**Product**
A flat four-wheeled robot base on mecanum wheels (wheels ringed with angled rollers). It drives ahead, sideways and on the spot.

**Who needs it and why**
Schools, clubs and university labs buy robot kits through specialist dealers. They want a base that carries their own arms and machines. Dealers hold the spares and do simple repairs.

**Volume and cost**
- 1,000 a year
- Works cost up to €400, for a dealer price of about €1,000

**Size and mass**
- Fits a 600 x 600 mm shelf space; no taller than 120 mm
- No more than 9 kg with battery
- Flat mounting area of at least 320 x 450 mm on top

**Performance**
- Payload 40 kg, spread over the top
- 1 m/s at light load
- Climbs a 1-in-20 ramp head-on with full payload
- Drives sideways on the flat with full payload
- 20 minutes of hard driving on a charge

**Must fit**
- Customers' building parts: M4 holes on an 8 and 16 mm grid
- Customers' plug-in sensors: RJ25 leads, with at least one socket left free
- Follows a line of 25 mm tape on the floor

**Safety**
- A stop control, reachable from outside, cuts motor power without relying on software
- The robot stops driving when its radio link is lost
- Customers' screws may reach 20 mm below the top surface's underside; none may touch the battery

**Use and service**
- Clean, dry, flat indoor floors
- Battery charged in place and removed without tools
- Wheels, motors and boards changed with ordinary hand tools

---

**What 40 kg means at one wheel**

I allow 7.7 kg for the robot. Laden, it weighs 47.7 × 9.81 = 468 N, or 117 N a wheel. The ramp takes 468 / 20 = 23 N. With 4 % of the weight for rolling, another 19 N, each wheel must push 10.5 N.

**Wheel size and motor**

On a 100 mm wheel, 10.5 N is 0.53 N m, and 1 m/s is 191 rpm. A 36 mm brushed 12 V gearmotor gives 0.69 N m at 178 rpm and 2.5 A, and 0.85 N m at a 3 A limit. An 80 mm wheel would need 239 rpm. It would also bring the motor bracket, whose foot is 31 mm below the axle, down to 9 mm from the floor instead of 19 mm.

Sideways driving adds friction in the rollers. I estimate 0.5 N m a wheel at most with full payload, still to be tested.

**Keeping the drive under the deck**

Each motor lies crosswise under a side rail and turns its wheel directly. The gearbox clears the rail by 1 mm. A motor on top of the frame, driving by belt, would reach 93 + 38.5 = 131.5 mm, over the height limit. It would also add pulleys and wheel bearings to the cost.

Direct drive hangs the wheel on the gearbox. The wheel's middle is 46.5 mm outside the front bearing, and the two bearings are 15.3 mm apart. The rear one carries 117 × 46.5 / 15.3 = 360 N and the front one 470 N. I therefore order the gearbox with a 608 (static rating 1,370 N) in front and a 6803 (1,570 N) behind. The 8 mm 42CrMo4 shaft sees 5.4 N m at the front bearing, or 108 MPa. At the 3 A limit the rollers also push up to 17 N sideways at the floor, which can add 0.85 N m there and 56 N on each bearing. As each roller passes, the contact also moves up to 14.6 mm outward from the wheel's middle, which can add another 1.7 N m and 111 N. At worst the shaft sees 8 N m, or 159 MPa, and the front bearing 640 N.

A slit clamping hub and a 2 x 2 x 8 key join wheel and shaft. At 0.85 N m the key carries 212 N. Over 6 mm of straight flank, 0.8 mm high, that is 44 MPa.

**A wheel that stays round**

Nine rollers stand at 45°, 40° apart. Their barrel profile follows the wheel's outline, and contact passes to the next roller 22.4 mm from a roller's middle. The rubber runs to 23.7 mm. Eight rollers would hand over at 25.2 mm, past the inner face of the holding tab at 24.5 mm, so the wheel would have to be wider.

The tread is natural rubber of 85 Shore A, moulded on a knurled steel axle. Two stamped steel plates, 2.5 mm thick, hold the rollers in bent tabs. At 8,000 plates with nine tabs each, single bends would mean 72,000 strokes a year, so press tools pay. Oil-filled sintered bronze bushes carry the axles, and a turned aluminium spool joins the plates. Two wheels of each hand sit at opposite corners, so the top rollers form an X.

**One beam section for the whole frame**

The frame is a ladder of two 504 mm rails and three 312 mm cross beams, all of one 24 mm square 6061 extrusion. That is 1.94 m a robot, nearly 2 km a year, which justifies a die. Screw ports in the section take M4 threads at the cross beams' ends, so the joints need no corner brackets. A folded sheet tray would be cheap too, but it gives customers no beam to build on.

Two 3 mm 5052 deck plates are punched with the M4 grid and slots. They meet over the middle cross beam, which cuts the span to 216 mm. With 200 N on a plate, the moment is 200 × 216 / 8 = 5,400 N mm. At the top face, the section through the cross slots and countersinks keeps 187 mm of metal, so the stress is 19 MPa.

Every screw through the deck is a countersunk M4, its 2.5 mm head sunk in the 3 mm plate. Round heads would stand 2.2 mm up, and a payload's base plate would need spacers or clearance holes. Four of the screws sit in slots, whose edges are countersunk there. The countersinks lie so that either plate fits either end.

One extruded bracket fits all four corners. It is a channel astride the rail, with a ledge on each wall; the outer one passes the wheel's upward load to the rail.

**Battery out of reach of customers' screws**

A pack on the deck would take mounting area, so it hangs beside the right rail. A bent aluminium guard above it lies 23 mm below the deck plate. Two angle brackets hold the guard, and a perforated plate supports it. The three-cell 4 Ah pack is held by two hook-and-loop straps against foam pads. At the motors' rated current it lasts 4 / (4 × 2.5) = 0.4 h, or 24 minutes.

**Current, stopping and leads**

Two driver boards hold each motor to 3 A, the rating of its plug. The controller has a 15 A fuse, and the robot takes 12.5 A at most. The stop button's closed contact keeps the main transistors on, so pushing it or breaking its lead cuts the supply. Lost radio drops the run line to the drivers.

The button stands at the middle of the rear end, 51 mm above the floor. On the left side it would lie 65 mm inside the wheels' outer faces, and a hand going for it would pass between turning wheels. At the rear its head stands 27 mm out from the deck and 181 mm from the nearest wheel. A bent 2 mm plate under the rear cross beam carries it, which keeps the deck clear. A bump in reverse can push it in, and that stops the motors. At full speed a bump can also bend the plate, so the button must be tried afterwards. That stays open until the plate is stiffened or a bumper shields it. Its lead runs under the left rail in two clips.

The four motor leads are alike, six wires pin to pin. Adhesive clips hold them under the deck. Customers' 20 mm screws can reach them there, so they still need a lower route or a cover. The right-hand leads turn over before their clips, because those sockets lie the other way up. Three RJ25 leads serve the drivers and the line sensor, and a fourth socket stays free.

The sensor hangs on a short drop beam, its probe shrouds 9.4 mm above the floor. Two probes at ±6 mm see the tape, and two at ±30 mm see the floor beside it.

**Order of assembly and repair**

Wheels are built first: plates on spool, rollers dropped in, bushes pressed, clips fitted, hub screwed on. Then come the ladder, the deck plates, the battery cradle and the stop plate. The motor brackets go on before the wheels hide their screws. Each motor enters from inside, through its bracket's inner wall. Boards, wheels, battery and leads follow.

To change a motor, unplug its lead, unclamp and pull off the wheel, take out four screws and draw the motor inward. A worn roller means pulling a pressed bush, so dealers should stock whole wheels.

**Check against the brief**

*Size and mass.* Met without the brakes: 539 x 500 mm over the stop button and the screw heads, 100 mm high, 7.7 kg by estimate. That leaves 1.3 kg for all four brakes. The mounting area is met too: 360 x 512 mm, with every screw head flush. The wheels stand 4 mm above the deck.

*Payload.* Met by calculation for an even load in the bearings (640 N of 1,370 N) and deck (19 MPa against a yield strength of about 160 MPa). The shaft's fatigue strength isn't shown: its 159 MPa reverses every turn at a shoulder, and the gearbox maker must give the heat treatment and fillet. The wheel plates, motor brackets and frame joints are to be load-tested. An off-centre load puts more on one wheel; how far off it may sit is to be worked out.

*Speed.* Not yet shown at light load: an estimated free speed of about 223 rpm at 12 V would give 1.08 m/s at 11.1 V. It is 0.93 m/s at rated torque and 12 V. Below about 10.4 V, on a nearly empty pack, it falls just short. The maker must confirm a higher free speed, or I must order a faster motor.

*Ramp and sideways driving.* 0.53 and 0.5 N m against 0.69 rated; both to be tested.

*Running time.* 24 minutes by calculation for the motors alone; to be tested with the boards' and the brakes' current and an aged pack. For 20 minutes a new pack leaves them 2 A; if that is too little, the pack must grow.

*Building grid, RJ25 and tape.* Met, with one socket free; line following is to be tested.

*Stop control and radio.* Met on the flat, missed on a ramp. The button is reached from behind, clear of the wheels, but only from there and only 51 mm above the floor. There is no brake, so with its power cut the robot can roll on a ramp. On a climb it rolls back toward whoever pushed the button. Each motor needs a spring-applied brake that closes when the supply or the run line drops and holds at least 23 × 0.05 / 4 = 0.29 N m at the wheel. Its room, mass, price and drain on the battery are to be worked out.

*Battery.* Screw clearance met: 23 mm. It charges in place through a plug under the right rail and comes out without tools, though its two leads must be slipped from their clips.

*Hand-tool service.* Met for wheels, motors and boards.

*Cost.* Not costed; the parts and labour must be priced against €400. One die for the rails and cross beams, one bracket for four corners and the gearbox's own bearings serve it.

*Floors.* There is no suspension, so an uneven floor can unload a wheel and make the robot drift. The steel prongs sit 1.7 mm inside the tread, and the rubber sinks an estimated 0.75 mm, so a raised joint of about 1 mm can touch steel. Either the prongs are cut back, or the buyer, still to be asked, rules out such joints. The motors are vented and unsealed, for dry rooms only.

I have still to put the brakes into the model below. They hold up its release.

design.py (build123d, millimetres) builds the pieces and their assembly, and ends with product, the parts list, where each made piece names the folder of its shop programs. Its other words: bodies: what moves as one, the first standing still; joins: how the copies of a body hold; joints: a tree, each at 0 in the pose drawn; couples: gears, screws, belts and cables; rolls: how it runs on the floor; cables: drawn only; order: each copy with the way it comes from, and how far; show: about six seconds of the product at work; along: threaded on before the wire is fixed; carries: the load of its use; yearly: how many are made in a year; spec: the ratings, loads, sizes and flows of such a product; drives: what moves each axis; tools: tool points with their payload. Part 1 of 2:

FILE: design.py
"""Four-wheel mecanum robot chassis. z is up, +x the robot's left, -y its front."""
from itertools import zip_longest
from math import cos, hypot, radians, sin, sqrt, tan

from build123d import *


# ---- Hole grid and screws
GRID = 8
PITCH = 2 * GRID
M4, M4_CORE, M4_HOLE = 4, 3.3, 4.3
M3, M3_CORE, M3_HOLE = 3, 2.5, 3.4
M3_SINK = 6.8  # seat of an ISO 10642 M3 head
DRILL_POINT = 140

# ---- Deck plate: x across, y from the plate's middle; every hole is mirrored both ways
DECK_W, DECK_L, DECK_T, DECK_R = 360, 256, 3, 1.5
DECK_TOP = 96
DECK_UNDER = DECK_TOP - DECK_T
DECK_ROWS = {
    120: (8, 40, 56, 72, 104, 120, 136, 152, 168),
    112: (90.5,),
    104: (8, 56, 104, 120, 136, 152, 168),
    89.5: (8, 112),
    72: (88, 136, 168),
    56: (8, 88, 136, 168),
    40: (168,),
    24: (8,),
    8: (90.5, 136, 168),
}
# Every screw through the deck is sunk. The last pair, in slots, is only turned end for end.
DECK_SUNK = ((40, 120), (56, 120), (8, 104), (104, 104), (120, 104), (136, 104), (88, 72), (88, 56), (120, 56), (136, 56), (56, 40), (56, 8), (90.5, 8))
DECK_SUNK_TURNED = [(-3.5, 40), (3.5, -40)]
DECK_SINK = 9  # seat of an ISO 10642 M4 head
CROSS_SLOTS, CROSS_SLOT_L = (8, 40, 72), 112
LONG_SLOTS, LONG_SLOT_L = (104, 120), 144

# ---- Square beam
BEAM = 24
BEAM_WALL, BEAM_EDGE_R = 1.25, 0.5
BEAM_BORE, BEAM_SLOT = 8, 3.5
PORT_MOUTH, PORT_SLIT = 1.6, 1
PORT_THREAD = 14
RAIL_L, CROSS_L = 504, 312
RAIL_HOLES = (8, 72, 88, 152, 168, 184, 200, 216, 232, 248)
CROSS_HOLES = (8, 40, 56, 104, 120, 136, 152)
RAIL_X = (CROSS_L + BEAM) / 2
CROSS_Y = (RAIL_L - BEAM) / 2
BEAM_Z = DECK_UNDER - BEAM / 2
BEAM_UNDER = DECK_UNDER - BEAM

# ---- Drop beam under the front cross beam
DROP_T, DROP_L = 8, 48
DROP_SLOT_DEPTH = 6.5
DROP_THREAD = 10.5
DROP_Y = -CROSS_Y + GRID

# ---- Wheel: z along its axis, outboard; roller 0 lies on +x
WHEEL_D, WHEEL_W = 100, 52
AXLE_Z = WHEEL_D / 2
WHEEL_X, WHEEL_Y = 222, 200
ROLLERS, ROLLER_ANGLE = 9, 45
ROLLER_STEP = 360 / ROLLERS
ROLLER_D, ROLLER_L = 20, 47.4
ROLLER_EDGE = 0.8
ROLLER_SHORE = 85  # Shore A; the tread sinks 0.75 under a quarter of the laden robot
ROLLER_R = (WHEEL_D - ROLLER_D) / 2
CORE_D, CORE_L = 5.8, 48  # knurled core under the rubber
JOURNAL_D, ROLLER_AXLE_L = 2.87, 60  # grooved at both ends, with play for the lean of the tabs
CLIP_GROOVE, CLIP_D, CLIP_T = 2.3, 6, 0.6  # DIN 6799 2.3
CLIP_GROOVE_W = CLIP_T + 0.05
BUSH_BORE, BUSH_D, BUSH_L = 3, 6.08, 2.6  # pressed into the tab's eye
BUSH_FLANGE_D, BUSH_FLANGE_T, BUSH_CHAMFER, BUSH_LAND = 8, 1, 0.3, 0.15
BUSH_OIL = "ISO VG 100 oil"  # in its pores, for life; going sideways with the payload then takes 0.5 N m a wheel at most
END_PLAY = 0.3  # between each bush and its clip

# ---- Wheel plate
PLATE_T, PLATE_BEND_R = 2.5, 1.25
TAB_OUT = 27  # outer face of a tab, along the roller from its middle
TAB_R, TAB_EYE, TAB_MOUTH = 6.5, 6, 4
TAB_SHIFT = 0.5  # more metal on the side of the eye that carries the load
TAB_PRONG, TAB_LEAD = 2.5, 2  # prongs and bush stay 1.7 inside the tread
TOOTH_R, TOOTH_SLIT, TOOTH_CORNER_R = 45.5, 2.6, 2
SPIGOT_D, SPIGOT_FLAT, SPIGOT_PLAY = 29, 12, 0.1
PLATE_PCD = 42
TAB_MOULD = TAB_OUT / sin(radians(ROLLER_ANGLE)) - WHEEL_W / 2  # where the outer faces of plate and tab meet
TAB_SETBACK = (PLATE_BEND_R + PLATE_T) * tan(radians(ROLLER_ANGLE / 2))
BEND_AT = TAB_MOULD - TAB_SETBACK
EYE_AT = (TAB_OUT * sin(radians(ROLLER_ANGLE)) - TAB_MOULD) / cos(radians(ROLLER_ANGLE)) - TAB_SETBACK
TAB_IN = ROLLER_R - TAB_SHIFT - TAB_R
CLIP_AT = TAB_OUT + BUSH_FLANGE_T + END_PLAY

# ---- Wheel spacer
SPOOL_D, SPOOL_T = 50, 8
WAIST_D, WAIST_R = 22, 2
SPOOL_L = WHEEL_W - 2 * PLATE_T
FACE_THREAD, FACE_DRILL = 5, 7  # the spare M4 holes on the 16 square
HUB_THREAD, HUB_DRILL = 9, 11.5
RECESS_D, RECESS_L = 12, 4.5  # in the inboard end, for the hub's pilot
CHAMFER = 0.4

# ---- Clamping hub and key
SHAFT_D, SHAFT_L = 8, 20
HUB_D, HUB_L, HUB_FLANGE = 24, 12, 5
HUB_PILOT_D, HUB_PILOT_L, HUB_PCD = RECESS_D - 0.04, 4, 17  # the pilot centres the wheel; the shaft ends within it
HUB_SLIT, HUB_POCKET = 1, 6.2
CLAMP_AT, CLAMP_Z, CLAMP_SEAT, CLAMP_BORE = 7.8, 4, 3.2, 6
KEY, KEY_L, KEY_SUNK, KEYWAY_TO = 2, 8, 1.2, 5  # DIN 6885 A 2 x 2 x 8 for a shaft of 8
KEY_AT = 15  # its middle, from the gearbox face

# ---- Motor bracket: a channel astride the rail; z from the motor's axis
BRACKET_L, BRACKET_H, BRACKET_FOOT = 48, 60, 31
BRACKET_FACE, BRACKET_WALL, BRACKET_PLAY = 3, 2, 0.3
BRACKET_R, BRACKET_ROOT_R = 1.2, 0.6
BRACKET_PASS, BRACKET_SHAFT_HOLE = 36.2, 18  # the inner wall's window steadies the gearbox
BRACKET_BOLT_Z = BEAM_Z - GRID - AXLE_Z
LEDGE, LEDGE_Z = 2, BEAM_UNDER - AXLE_Z  # the rail sits on a ledge on each wall

# ---- Gearmotor: z along the shaft from the mounting face
MOTOR_D, MOTOR_L = 36, 111
PILOT_D, PILOT_L, MOTOR_PCD, MOTOR_THREAD = 22, 1.5, 28, 7  # face of a 36 mm planetary gearbox
PILOT_SEAT = PILOT_L + 0.1
FLANGE_TO, RING_TO, ADAPTER_TO, CAN_TO = -8, -28, -32.5, -89
TIE_PCD, TIE_D, TIE_HEAD, TIE_NOTCH_W, TIE_NOTCH_L = 31.6, 2.5, 4.2, 6, 4  # the gearbox's own four screws
FLUX_D, FLUX_FROM, FLUX_TO = 38.5, -37, -71
VENT_W, VENT_L, VENT_TURN = 5, 1.8, 20
BELL_L, CRIMP_W, CRIMPS = 1.5, 2.5, 8
CAP_D, CAP_WALL, WINDOW_FROM, WINDOW_TO, WINDOW_AT = 38, 1.5, -101, -107.5, 7
# The output carrier runs between two bearings 15.3 apart. A quarter of the laden robot puts 470 N on the front one and 360 N on the rear one.
FRONT_BEARING, FRONT_BEARING_AT = (SHAFT_D, 22, 7), FLANGE_TO  # 608, C0 1370 N
REAR_BEARING, REAR_BEARING_AT = (17, 26, 5), -22.3  # 6803, C0 1570 N
COLLAR_D, COLLAR_TO = 11, BRACKET_FACE + 1  # the hub stops on it, 1 clear of the bracket
RING_BORE, CARRIER_D, CARRIER_T, SUN_D, PLANET_D = 28.5, 25, 1.75, 6, 10.5
PLANET_W, FIRST_PLANET_W, GEAR_PLAY = 5, 3.4, 0.2
STAGE_RATIO = 1 + 46 / 11
CAN_WALL, MAGNET_T = 1, 4.5
ARMATURE_D, ARMATURE_FROM, ARMATURE_TO, ROTOR_SHAFT = 24, -42, -72, 3.2
ENCODER_AT, ENCODER_DISC, ENCODER_TURN = -97.5, 16, -45
MOTOR_X = RAIL_X + BEAM / 2

# ---- Battery cradle under the rear plate, by the right rail
ANGLE_LEG, ANGLE_W, ANGLE_T = 30, 24, 3  # stock angle
SIDE_ANGLE, END_ANGLE = (-112, 64), (-128, 160)
TRAY_COLUMNS, TRAY_ROWS, TRAY_T, TRAY_MARGIN, TRAY_R = 9, 7, 2.5, 6, 4
TRAY_W, TRAY_L = (GRID * (count - 1) + 2 * TRAY_MARGIN for count in (TRAY_COLUMNS, TRAY_ROWS))
TRAY_POSTS = ((-90.5, 120), (-90.5, 136))
TRAY_AT = (TRAY_POSTS[0][0] - GRID * (TRAY_COLUMNS - 1) / 2, 112)
POST_L, POST_THREAD, POST_AF = 25, 8, 7  # M4 x 25 standoff, tapped at both ends
HANG_Z = DECK_UNDER - POST_L
# The guard lies on the perforated plate and is bolted to both angles. It leaves 23 under the deck for the payload's screws.
GUARD_W, GUARD_L, GUARD_H, GUARD_T, GUARD_BEND_R, GUARD_R, GUARD_HOLE = 42, 147, 23, 2, 2, 3, 4.8
GUARD_AT = (SIDE_ANGLE[0], END_ANGLE[1], HANG_Z)
GUARD_BEND = GUARD_BEND_R + GUARD_T
GUARD_TAB_Y = SIDE_ANGLE[1] - END_ANGLE[1]
# The pack is strapped under the guard, with its sides and its lead's end free.
BATTERY_W, BATTERY_L, BATTERY_H, BATTERY_R, BATTERY_AT = 43, 137, 22, 2, (-134.5, 89.5)
PAD_W, PAD_L, PAD_T, PAD_R, PAD_SQUEEZED = 36, 12, 6, 2, 4
STRAP_W, STRAP_T, STRAP_LAP, STRAPS_Y = 12, 1.2, 26, (32, 149)
BATTERY_Z = HANG_Z - PAD_SQUEEZED - BATTERY_H

# ---- Stop button at the middle of the rear end: pushed in it cuts the supply, pulled out it switches on
STOP_Y, STOP_Z, STOP_BOLTS = DECK_L, 51, ((-40, 248), (40, 248))
STOP_PLATE_W, STOP_PLATE_H, STOP_PLATE_T, STOP_PLATE_R = 96, 35, 2, 4
STOP_FLANGE, STOP_BEND_R = 20, 2
STOP_D, STOP_HOLE, STOP_THREAD, STOP_NUT_AF, STOP_NUT_T = 22, 22.3, 12, 25, 3  # IEC 60947-5-1 panel hole, M22 x 1
STOP_BEZEL_D, STOP_BEZEL_L, STOP_BACK, STOP_TAG_L, STOP_TAG_PITCH = 26, 13, 24, 5, 8
STOP_STEM, STOP_HEAD_D, STOP_HEAD_L, STOP_TRAVEL = 14, 30, 10, 4

# ---- Boards: z = 0 is the solder side; all but the sensor hang face down
PCB_T, PCB_R, PCB_M3 = 1.6, 2, 3.2
DRIVER_W, DRIVER_L, DRIVER_T, DRIVER_Y = 104, 48, 2, 40
DRIVER_HOLES = [(x, y) for y in (PITCH, -PITCH) for x in (-GRID, 0, GRID) if x or y < 0]
MOUNT_POSTS = ((56, -136), (56, -88), (-3.5, -88))
MOUNT_W, MOUNT_L, MOUNT_T, MOUNT_R = 102, 72, 2.5, 4
CONTROLLER_W, CONTROLLER_L, CONTROLLER_AT = 88, 64, (14, -112)
SHIELD_FROM, SHIELD_TO = -38, 14
SHIELD_HOLES = [(x, y) for x in (-33, 9.5) for y in (-28, 28)]
CONTROLLER_HOLES = SHIELD_HOLES + [(40, -28), (40, 28)]
LOW_SPACER, HIGH_SPACER, SPACER_AF = 6, 11, 4.7  # M3 standoffs
CONTROLLER_Z = HANG_Z - MOUNT_T - LOW_SPACER
SHIELD_Z = CONTROLLER_Z - PCB_T - HIGH_SPACER

# ---- Line sensor: y from the drop beam's screws
SENSOR_W, SENSOR_NOSE, SENSOR_HEAD, SENSOR_TAIL = 72, -17.5, 16, 36
SENSOR_NECK_R, SENSOR_R = 5, 1
SENSOR_HOLES = [(x, y) for x in (-GRID, GRID) for y in (0, GRID, PITCH)]
SENSOR_Z = BEAM_UNDER - DROP_L - PCB_T
PROBES, PROBE_Y = (-30, -6, 6, 30), -13
SHROUD_D, SHROUD_LAMP_D, SHROUD_PITCH = 7.6, 6, 5.6
SHROUD_H, SHROUD_WALL, DRAFT = 10, 1, 0.5

# ---- Plugs and sockets: the origin is the middle of the mouth on the board, and +y leads out of it
XH_W, XH_H, XH_DEPTH, XH_PITCH = 17.4, 5.8, 7, 2.5  # JST XH, six ways
XH_GRIP, XH_BACK = 5.5, 2.2
STOP_PLUG_W, CHARGE_PLUG_W = XH_W - 4 * XH_PITCH, XH_W - 2 * XH_PITCH  # two and four ways
SOCKET_R = 12  # of the encoder's socket from the motor's axis
XT_W, XT_H, XT_PITCH, XT_NOSE, XT_BACK = 10.2, 5.2, 5, 6, 9  # XT30
RJ_W, RJ_H, RJ_DEPTH = 14.3, 12.6, 13  # RJ25 6P6C
RJ_PLUG_W, RJ_PLUG_H, RJ_AXIS, RJ_IN, RJ_BACK = 9.65, 6.6, 5.4, 10, 5
RJ_PEG, RJ_PEGS = 2.3, [(-6, -6), (6, -6)]
XH_LEGS, INLET_LEGS, OUTLET_LEGS = 9.2, 13.1, 8.1  # from the mouth to the pads
XT_LEG, XT_LEG_HOLE, PLUG_GRIP = 1.6, 1.9, 0.03
PIN_PITCH, PIN_SQUARE, HEADER_H, STACK_ROWS = 2.54, 0.64, 2.5, 8
RADIO_W, RADIO_L = 16, 36
# x, y and heading on their boards
DRIVER_MOTORS = ((DRIVER_W / 2, -12, -90), (-DRIVER_W / 2, -12, 90))
DRIVER_POWER, DRIVER_SIGNAL = (DRIVER_W / 2, 11, -90), (-DRIVER_W / 2, 11, 90)
CONTROLLER_INLET, *CONTROLLER_OUTLETS = [(CONTROLLER_W / 2, y, -90) for y in (-15.5, 0, 15.5)]
SHIELD_PORTS = [(x, end * CONTROLLER_L / 2, 90 - 90 * end) for end in (1, -1) for x in (-20, -3.5)]
SENSOR_PORT = (0, SENSOR_TAIL, 0)
CONTROLLER_STOP = (-CONTROLLER_W / 2, -14.5, 90)
STACK_AT, RADIO_AT = (8, 0), (-1, 0)

# ---- Adhesive cable clips under the deck, the middle beam and the rails
CABLE_CLIP_W, CABLE_CLIP_L, CABLE_CLIP_T, CABLE_ROOM_W, CABLE_ROOM_H = 16, 16, 1.2, 11, 3.4
MOTOR_CLIP, BATTERY_CLIP_X, CHARGE_CLIP_Y, CHARGE_PLUG_Y = (76, 128), -124, 40, 60
STOP_CLIPS_Y = (80, -60)
CLIP_DROP = CABLE_CLIP_T + CABLE_ROOM_H / 2

BASE = (Align.CENTER, Align.CENTER, Align.MIN)
HANGING = (Align.CENTER, Align.CENTER, Align.MAX)


def both(values):
    return sorted({side * v for v in values for side in (-1, 1)})


def mirrored(points):
    return [(sx * x, sy * y) for x, y in points for sx in (-1, 1) for sy in (-1, 1)]


def turned(point, angle):
    c, s = cos(radians(angle)), sin(radians(angle))
    return (point[0] * c - point[1] * s, point[0] * s + point[1] * c)


DECK_HOLES = mirrored((x, y) for y, row in DECK_ROWS.items() for x in row)
PORTS = mirrored([(GRID, GRID)])
PLATE_HOLES = [turned((PLATE_PCD / 2, 0), 90 * k) for k in range(4)]
FACE_HOLES, HUB_HOLES = ([(0, y) for y in both([r])] for r in (GRID, HUB_PCD / 2))
MOTOR_HOLES = [turned((MOTOR_PCD / 2, 0), 45 + 90 * k) for k in range(4)]
BRACKET_BOLTS = [GRID * k for k in range(-2, 3)]
BRACKET_FLOOR_HOLES = [(x, y) for x in (-GRID, 0, GRID) for y in BRACKET_BOLTS]
ANGLE_HOLES = [(GRID * i, GRID * j) for i in (1, 2, 3) for j in (-1, 0, 1)]
TRAY_HOLES = [(GRID * (i - (TRAY_COLUMNS - 1) / 2), GRID * (j - (TRAY_ROWS - 1) / 2)) for i in range(TRAY_COLUMNS) for j in range(TRAY_ROWS)]
DROP_HOLES = [(x, z) for x in (-GRID, GRID) for z in range(GRID, DROP_L, PITCH)]
XH_WAYS, XT_WAYS = [XH_PITCH * (k - 2.5) for k in range(6)], both([XT_PITCH / 2])
STOP_PLATE_HOLES = [(x, y - STOP_Y) for x, y in STOP_BOLTS]
INLET_PADS, OUTLET_PADS = ([(x, -legs) for x in XT_WAYS] for legs in (INLET_LEGS, OUTLET_LEGS))
MOUNT_HOLES = [(CONTROLLER_AT[0] - x, y - CONTROLLER_AT[1]) for x, y in MOUNT_POSTS]


# ======================================================================== frame
def make_deck_plate():
    with BuildPart() as plate:
        with BuildSketch():
            RectangleRounded(DECK_W, DECK_L, DECK_R)
            with Locations(*DECK_HOLES):
                Circle(M4_HOLE / 2, mode=Mode.SUBTRACT)
            with Locations(*[(0, y) for y in both(CROSS_SLOTS)]):
                SlotCenterToCenter(CROSS_SLOT_L, M4_HOLE, mode=Mode.SUBTRACT)
            with Locations(*[(x, 0) for x in both(LONG_SLOTS)]):
                SlotCenterToCenter(LONG_SLOT_L, M4_HOLE, rotation=90, mode=Mode.SUBTRACT)
        extrude(amount=DECK_T)
        with Locations(*[(x, y, DECK_T) for x, y in mirrored(DECK_SUNK) + DECK_SUNK_TURNED]):
            Cone(DECK_SINK / 2 - DECK_T, DECK_SINK / 2, DECK_T, align=HANGING, mode=Mode.SUBTRACT)
    return plate.part


def beam_section():
    """A bore, a slot in each face, and four corner cells that each hold an M4 screw port."""
    near, far = BEAM_SLOT / 2 + BEAM_WALL, BEAM / 2 - BEAM_WALL
    ring, boss = BEAM_BORE / 2 + BEAM_WALL, M4_CORE / 2 + BEAM_WALL
    with BuildSketch() as cell:
        with Locations((near, near)):
            Rectangle(far - near, far - near, align=Align.MIN)
        Circle(ring, mode=Mode.SUBTRACT)
        with Locations((GRID - boss, GRID - boss)):
            RectangleRounded(BEAM, BEAM, boss, align=Align.MIN, mode=Mode.SUBTRACT)
        with Locations((GRID, GRID)):
            Circle(M4_CORE / 2)
            Rectangle(boss + 0.3, PORT_MOUTH, rotation=225, align=(Align.MIN, Align.CENTER))
        SlotCenterPoint((GRID + 1, GRID + 1), (far - PORT_SLIT / 2, far - PORT_SLIT / 2), PORT_SLIT)
    with BuildSketch() as section:
        Rectangle(BEAM, BEAM)
        with PolarLocations(BEAM / 2, 4):
            Rectangle(BEAM - 2 * ring, BEAM_SLOT, mode=Mode.SUBTRACT)
        fillet(section.vertices(), BEAM_EDGE_R)
        Circle(BEAM_BORE / 2, mode=Mode.SUBTRACT)
        with PolarLocations(0, 4):
            add(cell.sketch, mode=Mode.SUBTRACT)
    return section.sketch


def square_beam(length, holes, tapped):
    """Along x, with its cross holes along z."""
    with BuildPart() as beam:
        with BuildSketch(Plane.YZ):
            add(beam_section())
        extrude(amount=length / 2, both=True)
        if tapped:
            for end in (Plane.YZ.offset(length / 2), Plane.ZY.offset(length / 2)):
                with Locations(end), Locations(*PORTS):
                    Hole(M4 / 2, PORT_THREAD)
        with Locations(*[(x, y) for x in both(holes) for y in (-GRID, GRID)]):
            Cylinder(M4_HOLE / 2, BEAM, mode=Mode.SUBTRACT)
    return beam.part


def make_side_rail():
    return square_beam(RAIL_L, RAIL_HOLES, tapped=False)


def make_cross_beam():
    return square_beam(CROSS_L, CROSS_HOLES, tapped=True)


def drop_section():
    with BuildSketch() as section:
        Rectangle(BEAM, DROP_T)
        with Locations((0, -DROP_T / 2)):
            Rectangle(BEAM_SLOT, 2 * DROP_SLOT_DEPTH, mode=Mode.SUBTRACT)
        fillet(section.vertices(), BEAM_EDGE_R)
        for side in (-1, 1):
            with Locations((side * GRID, 0)):
                Circle(M4_CORE / 2, mode=Mode.SUBTRACT)
                Rectangle(GRID / 2, PORT_MOUTH, rotation=90 + 90 * side, align=(Align.MIN, Align.CENTER), mode=Mode.SUBTRACT)
    return section.sketch


def make_drop_beam():
    with BuildPart() as beam:
        extrude(drop_section(), amount=DROP_L)
        with Locations(*[(x, 0, z) for x in (-GRID, GRID) for z in (0, DROP_L)]):
            Cylinder(M4 / 2, 2 * DROP_THREAD, mode=Mode.SUBTRACT)
        with Locations(Plane.XZ), Locations(*DROP_HOLES):
            Cylinder(M4_HOLE / 2, DROP_T, mode=Mode.SUBTRACT)
    return beam.part


def bracket_section():
    """x from the inner face of the wall that carries the motor."""
    gap = BEAM + BRACKET_PLAY
    with BuildSketch() as section:
        with Locations((-gap - BRACKET_WALL, -BRACKET_FOOT)):
            Rectangle(gap + BRACKET_WALL + BRACKET_FACE, BRACKET_H, align=Align.MIN)
        fillet(section.vertices().group_by(Axis.Y)[0], BRACKET_R)
        with Locations((-gap, BRACKET_WALL - BRACKET_FOOT)):
            RectangleRounded(gap, BRACKET_H, BRACKET_ROOT_R, align=Align.MIN, mode=Mode.SUBTRACT)
        fillet(section.vertices().group_by(Axis.Y)[-1], BRACKET_ROOT_R)
        with Locations((LEDGE / 2 - gap, LEDGE_Z), (-LEDGE / 2, LEDGE_Z)):
            Rectangle(LEDGE, LEDGE, align=(Align.CENTER, Align.MAX))
        fillet(section.vertices().filter_by(lambda v: abs(v.Y - LEDGE_Z + LEDGE) < 0.01), BRACKET_ROOT_R)
        fillet(section.vertices().filter_by(lambda v: abs(v.Y - LEDGE_Z) < 0.01 and 0.01 < -v.X < gap - 0.01), BRACKET_ROOT_R)
    return section.sketch


def make_motor_bracket():
    with BuildPart() as bracket:
        with BuildSketch(Plane.XZ):
            add(bracket_section())
        extrude(amount=BRACKET_L / 2, both=True)
        with Locations(Plane.YZ.offset(BRACKET_FACE)):
            Hole(BRACKET_SHAFT_HOLE / 2, BRACKET_FACE)
            with Locations(*MOTOR_HOLES):
                CounterSinkHole(M3_HOLE / 2, M3_SINK / 2, BRACKET_FACE, counter_sink_angle=90)
            with Locations(*[(y, BRACKET_BOLT_Z) for y in BRACKET_BOLTS]):
                Hole(M4_HOLE / 2)
        with Locations(Plane.YZ):
            Cylinder(PILOT_D / 2, PILOT_SEAT, align=BASE, mode=Mode.SUBTRACT)
            Cylinder(BRACKET_PASS / 2, BEAM + 2 * BRACKET_WALL, align=HANGING, mode=Mode.SUBTRACT)
        with Locations(*[(x - BEAM / 2, y, -BRACKET_FOOT) for x, y in BRACKET_FLOOR_HOLES]):
            Cylinder(M4_HOLE / 2, BRACKET_WALL, align=BASE, mode=Mode.SUBTRACT)
    return bracket.part


# ======================================================================== wheel
def plate_web_points():
    """The flat web of a left-hand plate: nine teeth, each cut square where its tab's bend begins."""
    back = TAB_IN - TOOTH_SLIT
    shoulder = (TOOTH_R - back * cos(radians(ROLLER_STEP))) / sin(radians(ROLLER_STEP))
    return [(TOOTH_R, BEND_AT), (back, BEND_AT), (back, shoulder)]


def tab_sketch():
    """x from the wheel's axis, y from the end of the bend. The eye opens outward, so that a roller drops in."""
    with BuildSketch() as tab:
        with Locations((TAB_IN, 0)):
            Rectangle(TOOTH_R - TAB_IN, EYE_AT - TAB_SHIFT, align=Align.MIN)
        with Locations((ROLLER_R - TAB_SHIFT, EYE_AT - TAB_SHIFT)):
            Circle(TAB_R)
        with Locations((ROLLER_R, EYE_AT)):
            Circle(TAB_EYE / 2, mode=Mode.SUBTRACT)
            Rectangle(2 * TAB_R, TAB_MOUTH, align=(Align.MIN, Align.CENTER), mode=Mode.SUBTRACT)
        with Locations((ROLLER_R + TAB_PRONG, EYE_AT)):
            Rectangle(TAB_R, TAB_R, align=Align.MIN, mode=Mode.SUBTRACT)
        with Locations((TOOTH_R, 0)):
            Rectangle(TAB_R, EYE_AT, align=Align.MIN, mode=Mode.SUBTRACT)
        with Locations((TOOTH_R, EYE_AT - TAB_MOUTH / 2)):
            RegularPolygon(TAB_LEAD, 4, mode=Mode.SUBTRACT)
    return tab.sketch


def spigot_sketch(play):
    with BuildSketch() as spigot:
        Circle(SPIGOT_D / 2 - play)
        with Locations((SPIGOT_FLAT - play, 0)):
            Rectangle(SPIGOT_D, SPIGOT_D, align=(Align.MIN, Align.CENTER), mode=Mode.SUBTRACT)
    return spigot.sketch


def make_wheel_plate_left():
    """z = 0 is the outer face; the tabs rise toward the wheel's middle."""
    outer = PLATE_BEND_R + PLATE_T
    lean = radians(ROLLER_ANGLE)
    tab_plane = Plane((0, BEND_AT + outer * sin(lean), outer * (1 - cos(lean))), (1, 0, 0), (0, -sin(lean), cos(lean)))
    with BuildPart() as tab:
        with BuildSketch(Plane.XZ.offset(-BEND_AT)):
            with Locations((TAB_IN, 0)):
                Rectangle(TOOTH_R - TAB_IN, PLATE_T, align=Align.MIN)
        revolve(axis=Axis((0, BEND_AT, outer), (1, 0, 0)), revolution_arc=ROLLER_ANGLE)
        with BuildSketch(tab_plane):
            add(tab_sketch())
        extrude(amount=PLATE_T)
    tooth = plate_web_points()
    with BuildPart() as plate:
        with BuildSketch() as web:
            Polygon(*[turned(p, k * ROLLER_STEP) for k in range(ROLLERS) for p in tooth], align=None)
            fillet(web.vertices().filter_by(lambda v: abs(hypot(v.X, v.Y) - hypot(*tooth[-1])) < 0.01), TOOTH_CORNER_R)
            with PolarLocations(0, ROLLERS), Locations((TAB_IN - TOOTH_SLIT / 2, BEND_AT)):
                Circle(TOOTH_SLIT / 2, mode=Mode.SUBTRACT)
            add(spigot_sketch(0), mode=Mode.SUBTRACT)
            with Locations(*PLATE_HOLES):
                Circle(M4_HOLE / 2, mode=Mode.SUBTRACT)
        extrude(amount=PLATE_T)
        with PolarLocations(0, ROLLERS):
            add(tab.part)
    return plate.part


def make_wheel_plate_right():
    with BuildPart() as plate:
        add(make_wheel_plate_left())
        mirror(about=Plane.XZ, mode=Mode.REPLACE)
    return plate.part


def make_wheel_spacer():
    """A spool; the D-shaped spigots clock the two plates to each other."""
    half, inner = SPOOL_L / 2, SPOOL_L / 2 - SPOOL_T
    with BuildPart() as spacer:
        with BuildSketch(Plane.XZ) as profile:
            Polygon((SHAFT_D / 2, 0), (WAIST_D / 2, 0), (WAIST_D / 2, inner), (SPOOL_D / 2, inner), (SPOOL_D / 2, half),
                    (SPIGOT_D / 2 - SPIGOT_PLAY, half), (SPIGOT_D / 2 - SPIGOT_PLAY, WHEEL_W / 2), (SHAFT_D / 2, WHEEL_W / 2), align=None)
            fillet(profile.vertices().filter_by(lambda v: v.X == WAIST_D / 2 and v.Y > 0), WAIST_R)
            chamfer(profile.vertices().group_by(Axis.X)[-1] + profile.vertices().group_by(Axis.Y)[-1], CHAMFER)
        revolve(axis=Axis.Z)
        with Locations((SPIGOT_FLAT - SPIGOT_PLAY, 0, half)):
            Box(SPIGOT_D, SPIGOT_D, PLATE_T, align=(Align.MIN, Align.CENTER, Align.MIN), mode=Mode.SUBTRACT)
        with Locations(*[(x, y, half) for x, y in PLATE_HOLES]):
            Cylinder(M4 / 2, SPOOL_T, align=HANGING, mode=Mode.SUBTRACT)
        with Locations(*[(x, y, WHEEL_W / 2) for x, y in PORTS]):
            Hole(M4 / 2, FACE_THREAD)
            Hole(M4_CORE / 2, FACE_DRILL)
        mirror(about=Plane.XY)
        outboard, inboard = Plane.XY.offset(WHEEL_W / 2), Plane((0, 0, -WHEEL_W / 2), (1, 0, 0), (0, 0, -1))
        for end, holes in ((outboard, FACE_HOLES), (inboard, HUB_HOLES)):
            with Locations(end), Locations(*holes):
                Hole(M3 / 2, HUB_THREAD)
                Hole(M3_CORE / 2, HUB_DRILL)
        with Locations(inboard):
            CounterSinkHole(RECESS_D / 2, RECESS_D / 2 + CHAMFER, RECESS_L, counter_sink_angle=90)
    return spacer.part


def roller_profile(contact):
    """Radius and place along the roller of the point that meets the floor when the wheel has turned so many degrees."""
    turn, lean = radians(contact), sin(radians(ROLLER_ANGLE))
    drop = WHEEL_D / 2 - ROLLER_R / cos(turn)
    return drop * sqrt(1 - (sin(turn) * lean) ** 2), ROLLER_R * tan(turn) / lean + drop * sin(turn) * lean


def make_roller():
    """The barrel keeps the wheel's outline round."""
    with BuildPart() as roller:
        with BuildSketch(Plane.XZ) as barrel:
            with BuildLine():
                crown = Spline(*[roller_profile(a) for a in range(-24, 25, 4)])
                Polyline(crown @ 1, (CORE_D / 2, (crown @ 1).Y), (CORE_D / 2, (crown @ 0).Y), crown @ 0)
            make_face()
            Rectangle(ROLLER_D + 1, ROLLER_L, mode=Mode.INTERSECT)
            fillet(barrel.vertices().filter_by(lambda v: v.X > CORE_D / 2 + 1), ROLLER_EDGE)
        revolve(axis=Axis.Z)
    return roller.part


def make_roller_axle():
    with BuildPart() as axle:
        Cylinder(JOURNAL_D / 2, ROLLER_AXLE_L)
        chamfer(axle.edges().filter_by(GeomType.CIRCLE), 0.3)
        Cylinder(CORE_D / 2, CORE_L)
        with BuildSketch(Plane.XZ):
            with Locations(*[(CLIP_GROOVE / 2, z) for z in both([CLIP_AT + CLIP_T / 2])]):
                Rectangle(1, CLIP_GROOVE_W, align=(Align.MIN, Align.CENTER))
        revolve(axis=Axis.Z, mode=Mode.SUBTRACT)
    return axle.part


def make_roller_bush():
    """Oil-filled sintered bronze. z = 0 is the underside of the flange, which takes the roller's thrust from the clip. Each chamfer ends in a land for the punch."""
    bore, body, flange, c = BUSH_BORE / 2, BUSH_D / 2, BUSH_FLANGE_D / 2, BUSH_CHAMFER
    inset, tip = BUSH_LAND + c, -BUSH_L
    with BuildPart() as bush:
        with BuildSketch(Plane.XZ):
            Polygon((bore, tip + c), (bore + BUSH_LAND, tip + c), (bore + inset, tip), (body - inset, tip), (body - BUSH_LAND, tip + c), (body, tip + c), (body, 0), (flange, 0),
                    (flange, BUSH_FLANGE_T - c), (flange - BUSH_LAND, BUSH_FLANGE_T - c), (flange - inset, BUSH_FLANGE_T), (bore, BUSH_FLANGE_T), align=None)
        revolve(axis=Axis.Z)
    return bush.part


def make_clamping_hub():
    """z = HUB_L bears on the wheel. The slit lies on +x, the keyway on -x. The clamp screw sits at the far end from the wheel's screws, where the jaws are free to close."""
    with BuildPart() as hub:
        Cylinder(HUB_D / 2, HUB_L, align=BASE)
        Cylinder(HUB_PILOT_D / 2, HUB_L + HUB_PILOT_L, align=BASE)
        Hole(SHAFT_D / 2)
        chamfer(hub.edges().filter_by(GeomType.CIRCLE).filter_by(lambda e: e.radius > RECESS_D / 2 or abs(e.arc_center.Z - HUB_L) > 1), CHAMFER)
        with BuildSketch():
            Rectangle(HUB_D, HUB_SLIT, align=(Align.MIN, Align.CENTER))
            Rectangle(KEYWAY_TO, KEY, align=(Align.MAX, Align.CENTER))
            with Locations(*HUB_HOLES):
                Circle(M3_HOLE / 2)
        extrude(amount=HUB_L + HUB_PILOT_L, mode=Mode.SUBTRACT)
        with BuildSketch():
            for x, y in HUB_HOLES:
                SlotCenterPoint((x, 1.5 * y), (x, y), HUB_POCKET)
        extrude(amount=HUB_L - HUB_FLANGE, mode=Mode.SUBTRACT)
        with Locations(Plane((CLAMP_AT, 0, CLAMP_Z), z_dir=(0, 1, 0))):
            Cylinder(M3 / 2, HUB_D, align=HANGING, mode=Mode.SUBTRACT)
            Cylinder(M3_HOLE / 2, HUB_D, align=BASE, mode=Mode.SUBTRACT)
            with Locations((0, 0, CLAMP_SEAT)):
                Cylinder(CLAMP_BORE / 2, HUB_D, align=BASE, mode=Mode.SUBTRACT)
    return hub.part


# ======================================================================== gearmotor: one bought unit, its gears without teeth
def revolved(*points):
    with BuildPart() as body:
        with BuildSketch(Plane.XZ):
            Polygon(*points, align=None)
        revolve(axis=Axis.Z)
    return body.part


def make_gearbox_flange():
    r, seat, pilot = MOTOR_D / 2, FRONT_BEARING[1] / 2, PILOT_D / 2 - 0.03
    lip = FRONT_BEARING_AT + FRONT_BEARING[2]
    with BuildPart() as flange:
        add(revolved((seat, FLANGE_TO), (r, FLANGE_TO), (r, -0.5), (r - 0.5, 0), (pilot, 0), (pilot, PILOT_L - 0.3), (pilot - 0.3, PILOT_L),
                     (seat - 1.5, PILOT_L), (seat - 1.5, lip), (seat, lip)))
        with Locations(*MOTOR_HOLES):
            Hole(M3 / 2, MOTOR_THREAD)
        with BuildSketch(), PolarLocations(TIE_PCD / 2, 4):
            SlotCenterPoint((TIE_NOTCH_W, 0), (0, 0), TIE_NOTCH_W)
        extrude(amount=-TIE_NOTCH_L, mode=Mode.SUBTRACT)
        with PolarLocations(TIE_PCD / 2, 4):
            Hole(TIE_D / 2 + 0.1)
    return flange.part


def ball_bearing(bore, outside, width):
    """Its shields lie below the faces of its rings."""
    ring = (outside - bore) / 9
    with BuildPart() as bearing:
        Cylinder(outside / 2, width, align=BASE)
        Hole(bore / 2 + 0.01)
        with BuildSketch(Plane.XY, Plane.XY.offset(width)):
            Circle(outside / 2 - ring)
            Circle(bore / 2 + ring, mode=Mode.SUBTRACT)
        extrude(amount=0.3, both=True, mode=Mode.SUBTRACT)
    return bearing.part


def make_gearbox_front_bearing():
    return ball_bearing(*FRONT_BEARING)


def make_gearbox_rear_bearing():
    return ball_bearing(*REAR_BEARING)


def make_gearbox_ring():
    """The ring gears of both stages with the rear bearing's seat between them, and the screws that tie the gearbox together."""
    r, bore, seat, top = MOTOR_D / 2, RING_BORE / 2, REAR_BEARING[1] / 2, REAR_BEARING_AT + REAR_BEARING[2]
    with BuildPart() as ring:
        add(revolved((bore, RING_TO), (r, RING_TO), (r, FLANGE_TO), (bore, FLANGE_TO), (bore, top), (seat, top), (seat, REAR_BEARING_AT), (bore, REAR_BEARING_AT)))
        with Locations((0, 0, -TIE_NOTCH_L)), PolarLocations(TIE_PCD / 2, 4):
            Cylinder(TIE_D / 2, -TIE_NOTCH_L - FLANGE_TO, align=HANGING)
            Cylinder(TIE_HEAD / 2, TIE_D, align=BASE)
        with BuildSketch(Plane.XY.offset(TIE_D - TIE_NOTCH_L)), PolarLocations(TIE_PCD / 2, 4):
            add(hexagon(2))
        extrude(amount=-1.3, mode=Mode.SUBTRACT)
    return ring.part


def planet_stage(top, width):
    """A carrier plate with three planets behind it."""
    with BuildPart() as stage:
        with Locations((0, 0, top)):
            Cylinder(CARRIER_D / 2, CARRIER_T, align=HANGING)
            with PolarLocations((SUN_D + PLANET_D) / 2 + GEAR_PLAY, 3):
                Cylinder(1.5, CARRIER_T + GEAR_PLAY, align=HANGING)
                with Locations((0, 0, -CARRIER_T - GEAR_PLAY)):
                    Cylinder(PLANET_D / 2, width, align=HANGING)
    return stage.part


def make_gearbox_output():
    """The shaft and its cage: three posts join the front plate to the rear one, whose hollow hub runs in the rear bearing."""
    s, collar, hub, bore, rim = SHAFT_D / 2 - 0.01, COLLAR_D / 2, REAR_BEARING[0] / 2 - 0.01, SUN_D / 2 + GEAR_PLAY, CARRIER_D / 2
    top, lip, shoulder = FRONT_BEARING_AT - GEAR_PLAY, FRONT_BEARING_AT + FRONT_BEARING[2], REAR_BEARING_AT + REAR_BEARING[2]
    rear = top - CARRIER_T - PLANET_W - 2 * GEAR_PLAY
    with BuildPart() as output:
        add(revolved((0, top), (collar, top), (collar, FRONT_BEARING_AT), (s, FRONT_BEARING_AT), (s, lip), (collar, lip), (collar, COLLAR_TO), (s, COLLAR_TO),
                     (s, SHAFT_L - 0.5), (s - 0.5, SHAFT_L), (0, SHAFT_L)))
        add(planet_stage(top, PLANET_W))
        with Locations((0, 0, top)), PolarLocations(rim - 3, 3, 60):
            Cylinder(2.5, top - rear, align=HANGING)
        add(revolved((bore, REAR_BEARING_AT), (hub, REAR_BEARING_AT), (hub, shoulder), (hub + 1, shoulder), (hub + 1, shoulder + GEAR_PLAY), (rim, shoulder + GEAR_PLAY), (rim, rear), (bore, rear)))
        with Locations((KEY_SUNK - SHAFT_D / 2, 0, KEY_AT)):
            add(make_key(), mode=Mode.SUBTRACT)
    return output.part


def make_gearbox_first_stage():
    top = REAR_BEARING_AT - GEAR_PLAY
    with BuildPart() as stage:
        add(planet_stage(top, FIRST_PLANET_W))
        with Locations((0, 0, top)):
            Cylinder(SUN_D / 2, FRONT_BEARING_AT - CARRIER_T - REAR_BEARING_AT - GEAR_PLAY, align=BASE)
    return stage.part


def make_gearbox_adapter():
    r = MOTOR_D / 2
    return revolved((6.5, ADAPTER_TO), (r - 0.5, ADAPTER_TO), (r, ADAPTER_TO + 0.5), (r, RING_TO), (6.5, RING_TO))


def make_motor_can():
    """Drawn can with its vents, flux ring, two magnets and rotor bushes, crimped over the brush plate."""
    r, bore, room, bell = MOTOR_D / 2, ROTOR_SHAFT / 2 + 0.02, MOTOR_D / 2 - CAN_WALL, CAN_TO + BELL_L
    with BuildPart() as can:
        add(revolved((bore, CAN_TO - 3), (5, CAN_TO - 3), (5, CAN_TO), (r - 0.3, CAN_TO), (r - 0.3, bell), (r, bell), (r, FLUX_TO), (FLUX_D / 2, FLUX_TO), (FLUX_D / 2, FLUX_FROM),
                     (r, FLUX_FROM), (r, ADAPTER_TO - 0.8), (r - 0.8, ADAPTER_TO), (6.5, ADAPTER_TO), (6.5, ADAPTER_TO + 3), (bore, ADAPTER_TO + 3), (bore, ADAPTER_TO - 2),
                     (6.5, ADAPTER_TO - 2), (6.5, ADAPTER_TO - CAN_WALL), (room, ADAPTER_TO - CAN_WALL), (room, CAN_TO + 2), (bore, CAN_TO + 2)))
        with Locations((0, 0, ADAPTER_TO - CAN_WALL)), PolarLocations(r, 4, VENT_TURN):
            Box(4 * CAN_WALL, VENT_W, VENT_L, align=HANGING, mode=Mode.SUBTRACT)
        with Locations((0, 0, CAN_TO)), PolarLocations(r, CRIMPS, 180 / CRIMPS):
            Box(3 * CAN_WALL, CRIMP_W, BELL_L, align=BASE, mode=Mode.SUBTRACT)
        with BuildSketch(Plane.XY.offset(ARMATURE_TO - 2)):
            Circle(room)
            Circle(room - MAGNET_T, mode=Mode.SUBTRACT)
            Rectangle(MOTOR_D, 8, mode=Mode.SUBTRACT)
        extrude(amount=ARMATURE_FROM - ARMATURE_TO + 4)
        with Locations((0, 0, CAN_TO + 2)), PolarLocations(8.6, 2):
            Box(8, 4, 6, align=BASE)
    return can.part


def make_motor_rotor():
    """Pinion, wound armature, commutator and the encoder's magnet disc on one shaft."""
    s, a, pinion, disc = ROTOR_SHAFT / 2, ARMATURE_D / 2, RING_TO + FIRST_PLANET_W + GEAR_PLAY, ENCODER_AT - PCB_T - 1
    return revolved((0, disc - 4), (ENCODER_DISC / 2, disc - 4), (ENCODER_DISC / 2, disc), (s, disc), (s, CAN_TO + 2.1), (4.5, CAN_TO + 2.1), (4.5, ARMATURE_TO - 5),
                    (a - 2, ARMATURE_TO - 4), (a - 2, ARMATURE_TO), (a, ARMATURE_TO), (a, ARMATURE_FROM), (a - 2, ARMATURE_FROM), (a - 2, ARMATURE_FROM + 4),
                    (3, ARMATURE_FROM + 5), (3, ADAPTER_TO - 2.1), (s, ADAPTER_TO - 2.1), (s, RING_TO), (SUN_D / 2, RING_TO), (SUN_D / 2, pinion), (0, pinion))


def make_encoder_board():
    """Two Hall sensors in quadrature beside the magnet disc; the board stands on the motor's terminals."""
    with BuildPart() as board:
        with Locations((0, 0, ENCODER_AT)):
            Cylinder(CAP_D / 2 - CAP_WALL - 0.2, PCB_T, align=HANGING)
            Hole(3)
            with PolarLocations(13, 2):
                Box(0.8, 2.8, CAN_TO - ENCODER_AT, align=BASE)
        with Locations((0, 0, ENCODER_AT - PCB_T)), PolarLocations(ENCODER_DISC / 2 + 1.8, 2, 135 + ENCODER_TURN, 180):
            Box(1.6, 4, 4.5, align=HANGING)
    return board.part


def make_encoder_cap():
    """A window in its side, and a notch in its end for the socket."""
    r, outward = CAP_D / 2, (Align.MIN, Align.CENTER, Align.MAX)
    with BuildPart() as cap:
        with Locations((0, 0, CAN_TO)):
            Cylinder(r, MOTOR_L + CAN_TO, align=HANGING)
        fillet(cap.edges().group_by(Axis.Z)[0], CAP_WALL)
        with Locations((0, 0, CAN_TO)):
            Cylinder(r - CAP_WALL, MOTOR_L + CAN_TO - CAP_WALL, align=HANGING, mode=Mode.SUBTRACT)
        with Locations(Rot(0, 0, ENCODER_TURN)):
            with Locations((WINDOW_AT, 0, WINDOW_FROM)):
                Box(r, CAP_D, WINDOW_FROM - WINDOW_TO, align=outward, mode=Mode.SUBTRACT)
            with Locations((SOCKET_R - XH_H / 2 - 0.2, 0, WINDOW_FROM)):
                Box(r, XH_W + 0.6, MOTOR_L, align=outward, mode=Mode.SUBTRACT)
    return cap.part


# ======================================================================== battery cradle, stop button and board mounts
def make_angle_bracket():
    with BuildPart() as bracket:
        with BuildSketch(Plane.XZ):
            Rectangle(ANGLE_LEG, ANGLE_T, align=Align.MIN)
            Rectangle(ANGLE_T, ANGLE_LEG, align=Align.MIN)
        extrude(amount=ANGLE_W / 2, both=True)
        with Locations(*ANGLE_HOLES):
            Cylinder(M4_HOLE / 2, ANGLE_T, align=BASE, mode=Mode.SUBTRACT)
        with Locations(Plane.ZY), Locations(*ANGLE_HOLES):
            Hole(M4_HOLE / 2, ANGLE_T)
    return bracket.part


def guard_floor():
    """The origin is where the faces of the two angles meet. The side tab has a relief at each end."""
    with BuildSketch() as floor:
        with Locations((0, -GUARD_BEND)):
            Rectangle(GUARD_W, GUARD_L - GUARD_BEND, align=Align.MAX)
        fillet(floor.vertices().group_by(Axis.Y)[0], GUARD_R)
        with Locations((0, GUARD_TAB_Y)):
            Rectangle(2 * GUARD_BEND, ANGLE_W, mode=Mode.SUBTRACT)
            with GridLocations(0, ANGLE_W + GUARD_T, 1, 2):
                SlotOverall(2 * (GUARD_BEND + GUARD_T), GUARD_T, mode=Mode.SUBTRACT)
    return floor.sketch


def guard_flange(width, holes_at):
    """x across the flange, y up from the end of its bend."""
    with BuildSketch() as flange:
        Rectangle(width, GUARD_H - GUARD_BEND, align=(Align.CENTER, Align.MIN))
        fillet(flange.vertices().group_by(Axis.Y)[-1], GUARD_R)
        with Locations((holes_at, POST_L - GRID - GUARD_BEND)), GridLocations(PITCH, 0, 2, 1):
            Circle(GUARD_HOLE / 2, mode=Mode.SUBTRACT)
    return flange.sketch


# The middle of each flange's outer face on the floor, its heading, its width and the middle of its holes
GUARD_FLANGES = (((-GUARD_W / 2, 0), 0, GUARD_W, END_ANGLE[0] - SIDE_ANGLE[0] + GUARD_W / 2), ((0, GUARD_TAB_Y), -90, ANGLE_W, 0))


def make_battery_guard():
    flanges = []
    for at, heading, width, holes_at in GUARD_FLANGES:
        with BuildPart() as flange:
            with BuildSketch(Plane.XZ.offset(GUARD_BEND)):
                Rectangle(width, GUARD_T, align=(Align.CENTER, Align.MIN))
            revolve(axis=Axis((0, -GUARD_BEND, GUARD_BEND), (1, 0, 0)), revolution_arc=90)
            with BuildSketch(Plane.XZ), Locations((0, GUARD_BEND)):
                add(guard_flange(width, holes_at))
            extrude(amount=GUARD_T)
        flanges.append((Location(at, heading), flange.part))
    with BuildPart() as guard:
        extrude(guard_floor(), amount=GUARD_T)
        for place, flange in flanges:
            with Locations(place):
                add(flange)
    return guard.part


def flat_piece(outline, thickness, *hole_sets):
    with BuildPart() as piece:
        with BuildSketch():
            add(outline)
            for d, holes in hole_sets:
                with Locations(*holes):
                    Circle(d / 2, mode=Mode.SUBTRACT)
        extrude(amount=thickness)
    return piece.part


def rounded(width, length, radius, centre=(0, 0)):
    with BuildSketch() as outline:
        with Locations(centre):
            RectangleRounded(width, length, radius)
    return outline.sketch


def make_battery_plate():
    return flat_piece(rounded(TRAY_W, TRAY_L, TRAY_R), TRAY_T, (M4_HOLE, TRAY_HOLES))


def make_battery_pad():
    """Drawn at its free thickness; the strap squeezes it by a third."""
    return flat_piece(rounded(PAD_W, PAD_L, PAD_R), PAD_T)


def make_acrylic_mount():
    return flat_piece(rounded(MOUNT_W, MOUNT_L, MOUNT_R), MOUNT_T, (M4_HOLE, MOUNT_HOLES), (M3_HOLE, CONTROLLER_HOLES))


def make_battery():
    with BuildPart() as pack:
        Box(BATTERY_W, BATTERY_L, BATTERY_H, align=BASE)
        fillet(pack.edges(), BATTERY_R)
    return pack.part


def make_battery_strap():
    """Hook-and-loop tape round the pack and the guard, lapped underneath; the origin is under the middle of the pack."""
    half, top, edge = BATTERY_W / 2, HANG_Z + GUARD_T - BATTERY_Z, GUARD_AT[0] - BATTERY_AT[0]
    with BuildSketch() as bundle:
        Polygon((-half, 0), (half, 0), (half, BATTERY_R * 2), (edge, top - GUARD_T), (edge, top), (edge - GUARD_W, top), (-half, BATTERY_H), align=None)
        fillet(bundle.vertices().group_by(Axis.Y)[0], BATTERY_R)
    with BuildPart() as strap:
        with BuildSketch(Plane.XZ):
            offset(bundle.sketch, STRAP_T)
            Rectangle(STRAP_LAP, 2 * STRAP_T, align=(Align.CENTER, Align.MAX))
            add(bundle.sketch, mode=Mode.SUBTRACT)
        extrude(amount=STRAP_W / 2, both=True)
    return strap.part


def make_stop_plate():
    """The origin is the button's middle on the outer face; the flange lies under the rear cross beam."""
    top, low, t = BEAM_UNDER - STOP_Z, BEAM_UNDER - STOP_Z - STOP_PLATE_H, STOP_PLATE_T
    with BuildPart() as plate:
        with BuildSketch(Plane.YZ) as profile:
            Polygon((low, -t), (top - t, -t), (top - t, -STOP_FLANGE), (top, -STOP_FLANGE), (top, 0), (low, 0), align=None)
            fillet(profile.vertices().filter_by(lambda v: abs(v.X - top) + abs(v.Y) < 0.01), STOP_BEND_R + t)
            fillet(profile.vertices().filter_by(lambda v: abs(v.X - top + t) + abs(v.Y + t) < 0.01), STOP_BEND_R)
        extrude(amount=STOP_PLATE_W / 2, both=True)
        fillet(plate.edges().filter_by(Axis.Z).group_by(Axis.Y)[0] + plate.edges().filter_by(Axis.Y).group_by(Axis.Z)[0], STOP_PLATE_R)
        Cylinder(STOP_HOLE / 2, t, align=HANGING, mode=Mode.SUBTRACT)
        with Locations(Plane.XZ.offset(-top)), Locations(*STOP_PLATE_HOLES):
            Cylinder(M4_HOLE / 2, t, align=BASE, mode=Mode.SUBTRACT)
    return plate.part


def make_stop_button():
    """z = 0 is the panel's face. Its contact and its latch are left out."""
    r, bezel, guide, room = STOP_D / 2, STOP_BEZEL_D / 2, STOP_STEM / 2 + 0.1, STOP_STEM / 2 + 1.2
    with BuildPart() as body:
        add(revolved((0, -STOP_BACK), (r - 1, -STOP_BACK), (r - 1, -STOP_THREAD), (r, -STOP_THREAD), (r, 0), (bezel, 0), (bezel, STOP_BEZEL_L - 1), (bezel - 1, STOP_BEZEL_L),
                     (guide, STOP_BEZEL_L), (guide, 0), (room, 0), (room, -2 - STOP_TRAVEL), (0, -2 - STOP_TRAVEL)))
        with Locations((0, 0, -STOP_BACK)), GridLocations(STOP_TAG_PITCH, 0, 2, 1):
            Box(2.8, 0.8, STOP_TAG_L, align=HANGING)
    return body.part

def make_stop_head():
    stem, under = STOP_STEM / 2, STOP_BEZEL_L + STOP_TRAVEL
    with BuildPart() as head:
        add(revolved((0, -2), (stem + 1, -2), (stem + 1, 0), (stem, 0), (stem, under), (STOP_HEAD_D / 2, under), (STOP_HEAD_D / 2, under + STOP_HEAD_L), (0, under + STOP_HEAD_L)))
        fillet(head.edges().group_by(Axis.Z)[-1], 0.6 * STOP_HEAD_L)
    return head.part


def make_stop_nut():
    with BuildPart() as ring:
        extrude(hexagon(STOP_NUT_AF), amount=-STOP_NUT_T)
        Hole(STOP_D / 2)
    return ring.part


# ======================================================================== boards
def under(sockets, points):
    """Where the pegs or legs of these sockets meet the board."""
    return [(x + dx, y + dy) for x, y, heading in sockets for dx, dy in (turned(p, heading) for p in points)]


def make_controller_board():
    legs = under([CONTROLLER_INLET], INLET_PADS) + under(CONTROLLER_OUTLETS, OUTLET_PADS)
    return flat_piece(rounded(CONTROLLER_W, CONTROLLER_L, PCB_R), PCB_T, (PCB_M3, CONTROLLER_HOLES), (XT_LEG_HOLE, legs))


def make_shield_board():
    outline = rounded(SHIELD_TO - SHIELD_FROM, CONTROLLER_L, PCB_R, ((SHIELD_FROM + SHIELD_TO) / 2, 0))
    return flat_piece(outline, PCB_T, (PCB_M3, SHIELD_HOLES), (RJ_PEG, under(SHIELD_PORTS, RJ_PEGS)))


def make_driver_board():
    return flat_piece(rounded(DRIVER_W, DRIVER_L, PCB_R), DRIVER_T, (M4_HOLE, DRIVER_HOLES),
                      (RJ_PEG, under([DRIVER_SIGNAL], RJ_PEGS)), (XT_LEG_HOLE, under([DRIVER_POWER], INLET_PADS)))


def make_line_sensor_board():
    neck = SENSOR_NOSE + SENSOR_HEAD
    with BuildSketch() as outline:
        with Locations((0, SENSOR_NOSE)):
            Rectangle(SENSOR_W, SENSOR_HEAD, align=(Align.CENTER, Align.MIN))
            Rectangle(BEAM, SENSOR_TAIL - SENSOR_NOSE, align=(Align.CENTER, Align.MIN))
        corners = outline.vertices()
        inside = corners.filter_by(lambda v: abs(v.Y - neck) < 0.01 and abs(v.X) < BEAM)
        fillet([v for v in corners if v not in inside], SENSOR_R)
        fillet(outline.vertices().filter_by(lambda v: abs(v.Y - neck) < 0.01 and abs(v.X) < BEAM), SENSOR_NECK_R)
    return flat_piece(outline.sketch, PCB_T, (M4_HOLE, SENSOR_HOLES), (RJ_PEG, under([SENSOR_PORT], RJ_PEGS)))


def make_probe_shroud():
    """Two tubes: one shades the phototransistor, the other its lamp. z = 0 is glued to the board."""
    taper = SHROUD_H * tan(radians(DRAFT))
    tubes = ((0, SHROUD_D / 2), (SHROUD_PITCH, SHROUD_LAMP_D / 2))
    with BuildPart() as shroud:
        for y, r in tubes:
            with Locations((0, y)):
                Cone(r, r - taper, SHROUD_H, align=BASE, rotation=(0, 0, 90 if y else -90))
        fillet(shroud.edges().filter_by(lambda e: abs((e @ 0).Z - (e @ 1).Z) > 1 and abs((e @ 0).X) > 1), SHROUD_WALL / 2)
        for y, r in tubes:
            with Locations((0, y)):
                Cone(r - SHROUD_WALL, r - SHROUD_WALL - taper, SHROUD_H, align=BASE, mode=Mode.SUBTRACT)
    return shroud.part


# ======================================================================== plugs, sockets and the radio: bought, without contacts and fine pins
OUTWARD, INWARD = (Align.CENTER, Align.MIN, Align.CENTER), (Align.CENTER, Align.MAX, Align.CENTER)


def keyed_nose(width, height, length):
    """What enters a socket; two cut corners let it go in one way only."""
    with BuildPart() as nose:
        Box(width - 1.4, length, height - 1.4, align=INWARD)
        chamfer(nose.edges().filter_by(Axis.Y).group_by(Axis.X)[0], 1)
    return nose.part


def connector(width, height, grip, behind=0, ahead=0, hollow=True, legs=(), leg_to=0, leg=PIN_SQUARE, tail=0):
    """A shell about the nose of its mate, or a body with a nose; legs reach back to the board's pads."""
    with BuildPart() as body:
        with Locations((0, -behind, height / 2)):
            Box(width, behind + ahead, height, align=OUTWARD)
        with Locations((0, grip if hollow == bool(ahead) else 0, height / 2)):
            add(keyed_nose(width + PLUG_GRIP * (not hollow), height + PLUG_GRIP * (not hollow), grip), mode=Mode.SUBTRACT if hollow else Mode.ADD)
        for x in legs:
            with Locations((x, -leg_to - leg / 2, height / 2)):
                Box(leg, leg_to + leg / 2 - behind, leg, align=OUTWARD)
                Box(leg, leg, height / 2, align=(Align.CENTER, Align.MIN, Align.MAX))
            if tail:
                with Locations((x, -leg_to)):
                    Cylinder(leg / 2 - 0.05, tail, align=HANGING)
    return body.part


def make_motor_socket():
    return connector(XH_W, XH_H, XH_GRIP, behind=XH_DEPTH, legs=XH_WAYS, leg_to=XH_LEGS)


def make_encoder_socket():
    return connector(XH_W, XH_H, XH_GRIP, behind=XH_DEPTH)


def make_motor_plug():
    return connector(XH_W, XH_H, XH_GRIP, ahead=XH_BACK, hollow=False)


def make_stop_socket():
    return connector(STOP_PLUG_W, XH_H, XH_GRIP, behind=XH_DEPTH, legs=both([XH_PITCH / 2]), leg_to=XH_LEGS)


def make_stop_plug():
    return connector(STOP_PLUG_W, XH_H, XH_GRIP, ahead=XH_BACK, hollow=False)


def make_charge_plug():
    return connector(CHARGE_PLUG_W, XH_H, XH_GRIP, ahead=XH_BACK, hollow=False)


def make_power_inlet():
    return connector(XT_W, XT_H, XT_NOSE, behind=XT_BACK, legs=XT_WAYS, leg_to=INLET_LEGS, leg=XT_LEG, tail=2.5)


def make_power_outlet():
    return connector(XT_W, XT_H, XT_NOSE, behind=4, hollow=False, legs=XT_WAYS, leg_to=OUTLET_LEGS, leg=XT_LEG, tail=2.5)


def make_inlet_plug():
    return connector(XT_W, XT_H, XT_NOSE, ahead=XT_BACK, hollow=False)


def make_outlet_plug():
    return connector(XT_W, XT_H, XT_NOSE, ahead=XT_NOSE + XT_BACK)


def make_signal_socket():
    with BuildPart() as socket:
        Box(RJ_W, RJ_DEPTH, RJ_H, align=(Align.CENTER, Align.MAX, Align.MIN))
        with Locations(*RJ_PEGS):
            Cylinder(RJ_PEG / 2 - 0.1, 2.4, align=HANGING)
        with Locations((0, 0, RJ_AXIS)):
            Box(RJ_PLUG_W + 0.1, RJ_IN, RJ_PLUG_H + 0.1, align=INWARD, mode=Mode.SUBTRACT)
        with BuildSketch(Plane.YZ):
            Polygon((0, RJ_AXIS), (0, 10.3), (-2, 10.3), (-2, 11.2), (-RJ_IN, 11.2), (-RJ_IN, RJ_AXIS), align=None)
        extrude(amount=2, both=True, mode=Mode.SUBTRACT)
    return socket.part


def make_signal_plug():
    """The barb on its latch catches behind the socket's lip."""
    with BuildPart() as plug:
        with Locations((0, RJ_BACK, RJ_AXIS)):
            Box(RJ_PLUG_W, RJ_IN + RJ_BACK, RJ_PLUG_H, align=INWARD)
        with BuildSketch(Plane.YZ):
            Polygon((-RJ_IN, 8), (-RJ_IN + 1, 8), (-RJ_IN + 1, 9.6), (RJ_BACK, 9.6), (RJ_BACK, 10.2), (-2.05, 10.2), (-2.05, 10.8), (-5, 10.2), (-RJ_IN, 10.2), align=None)
        extrude(amount=1.6, both=True)
    return plug.part
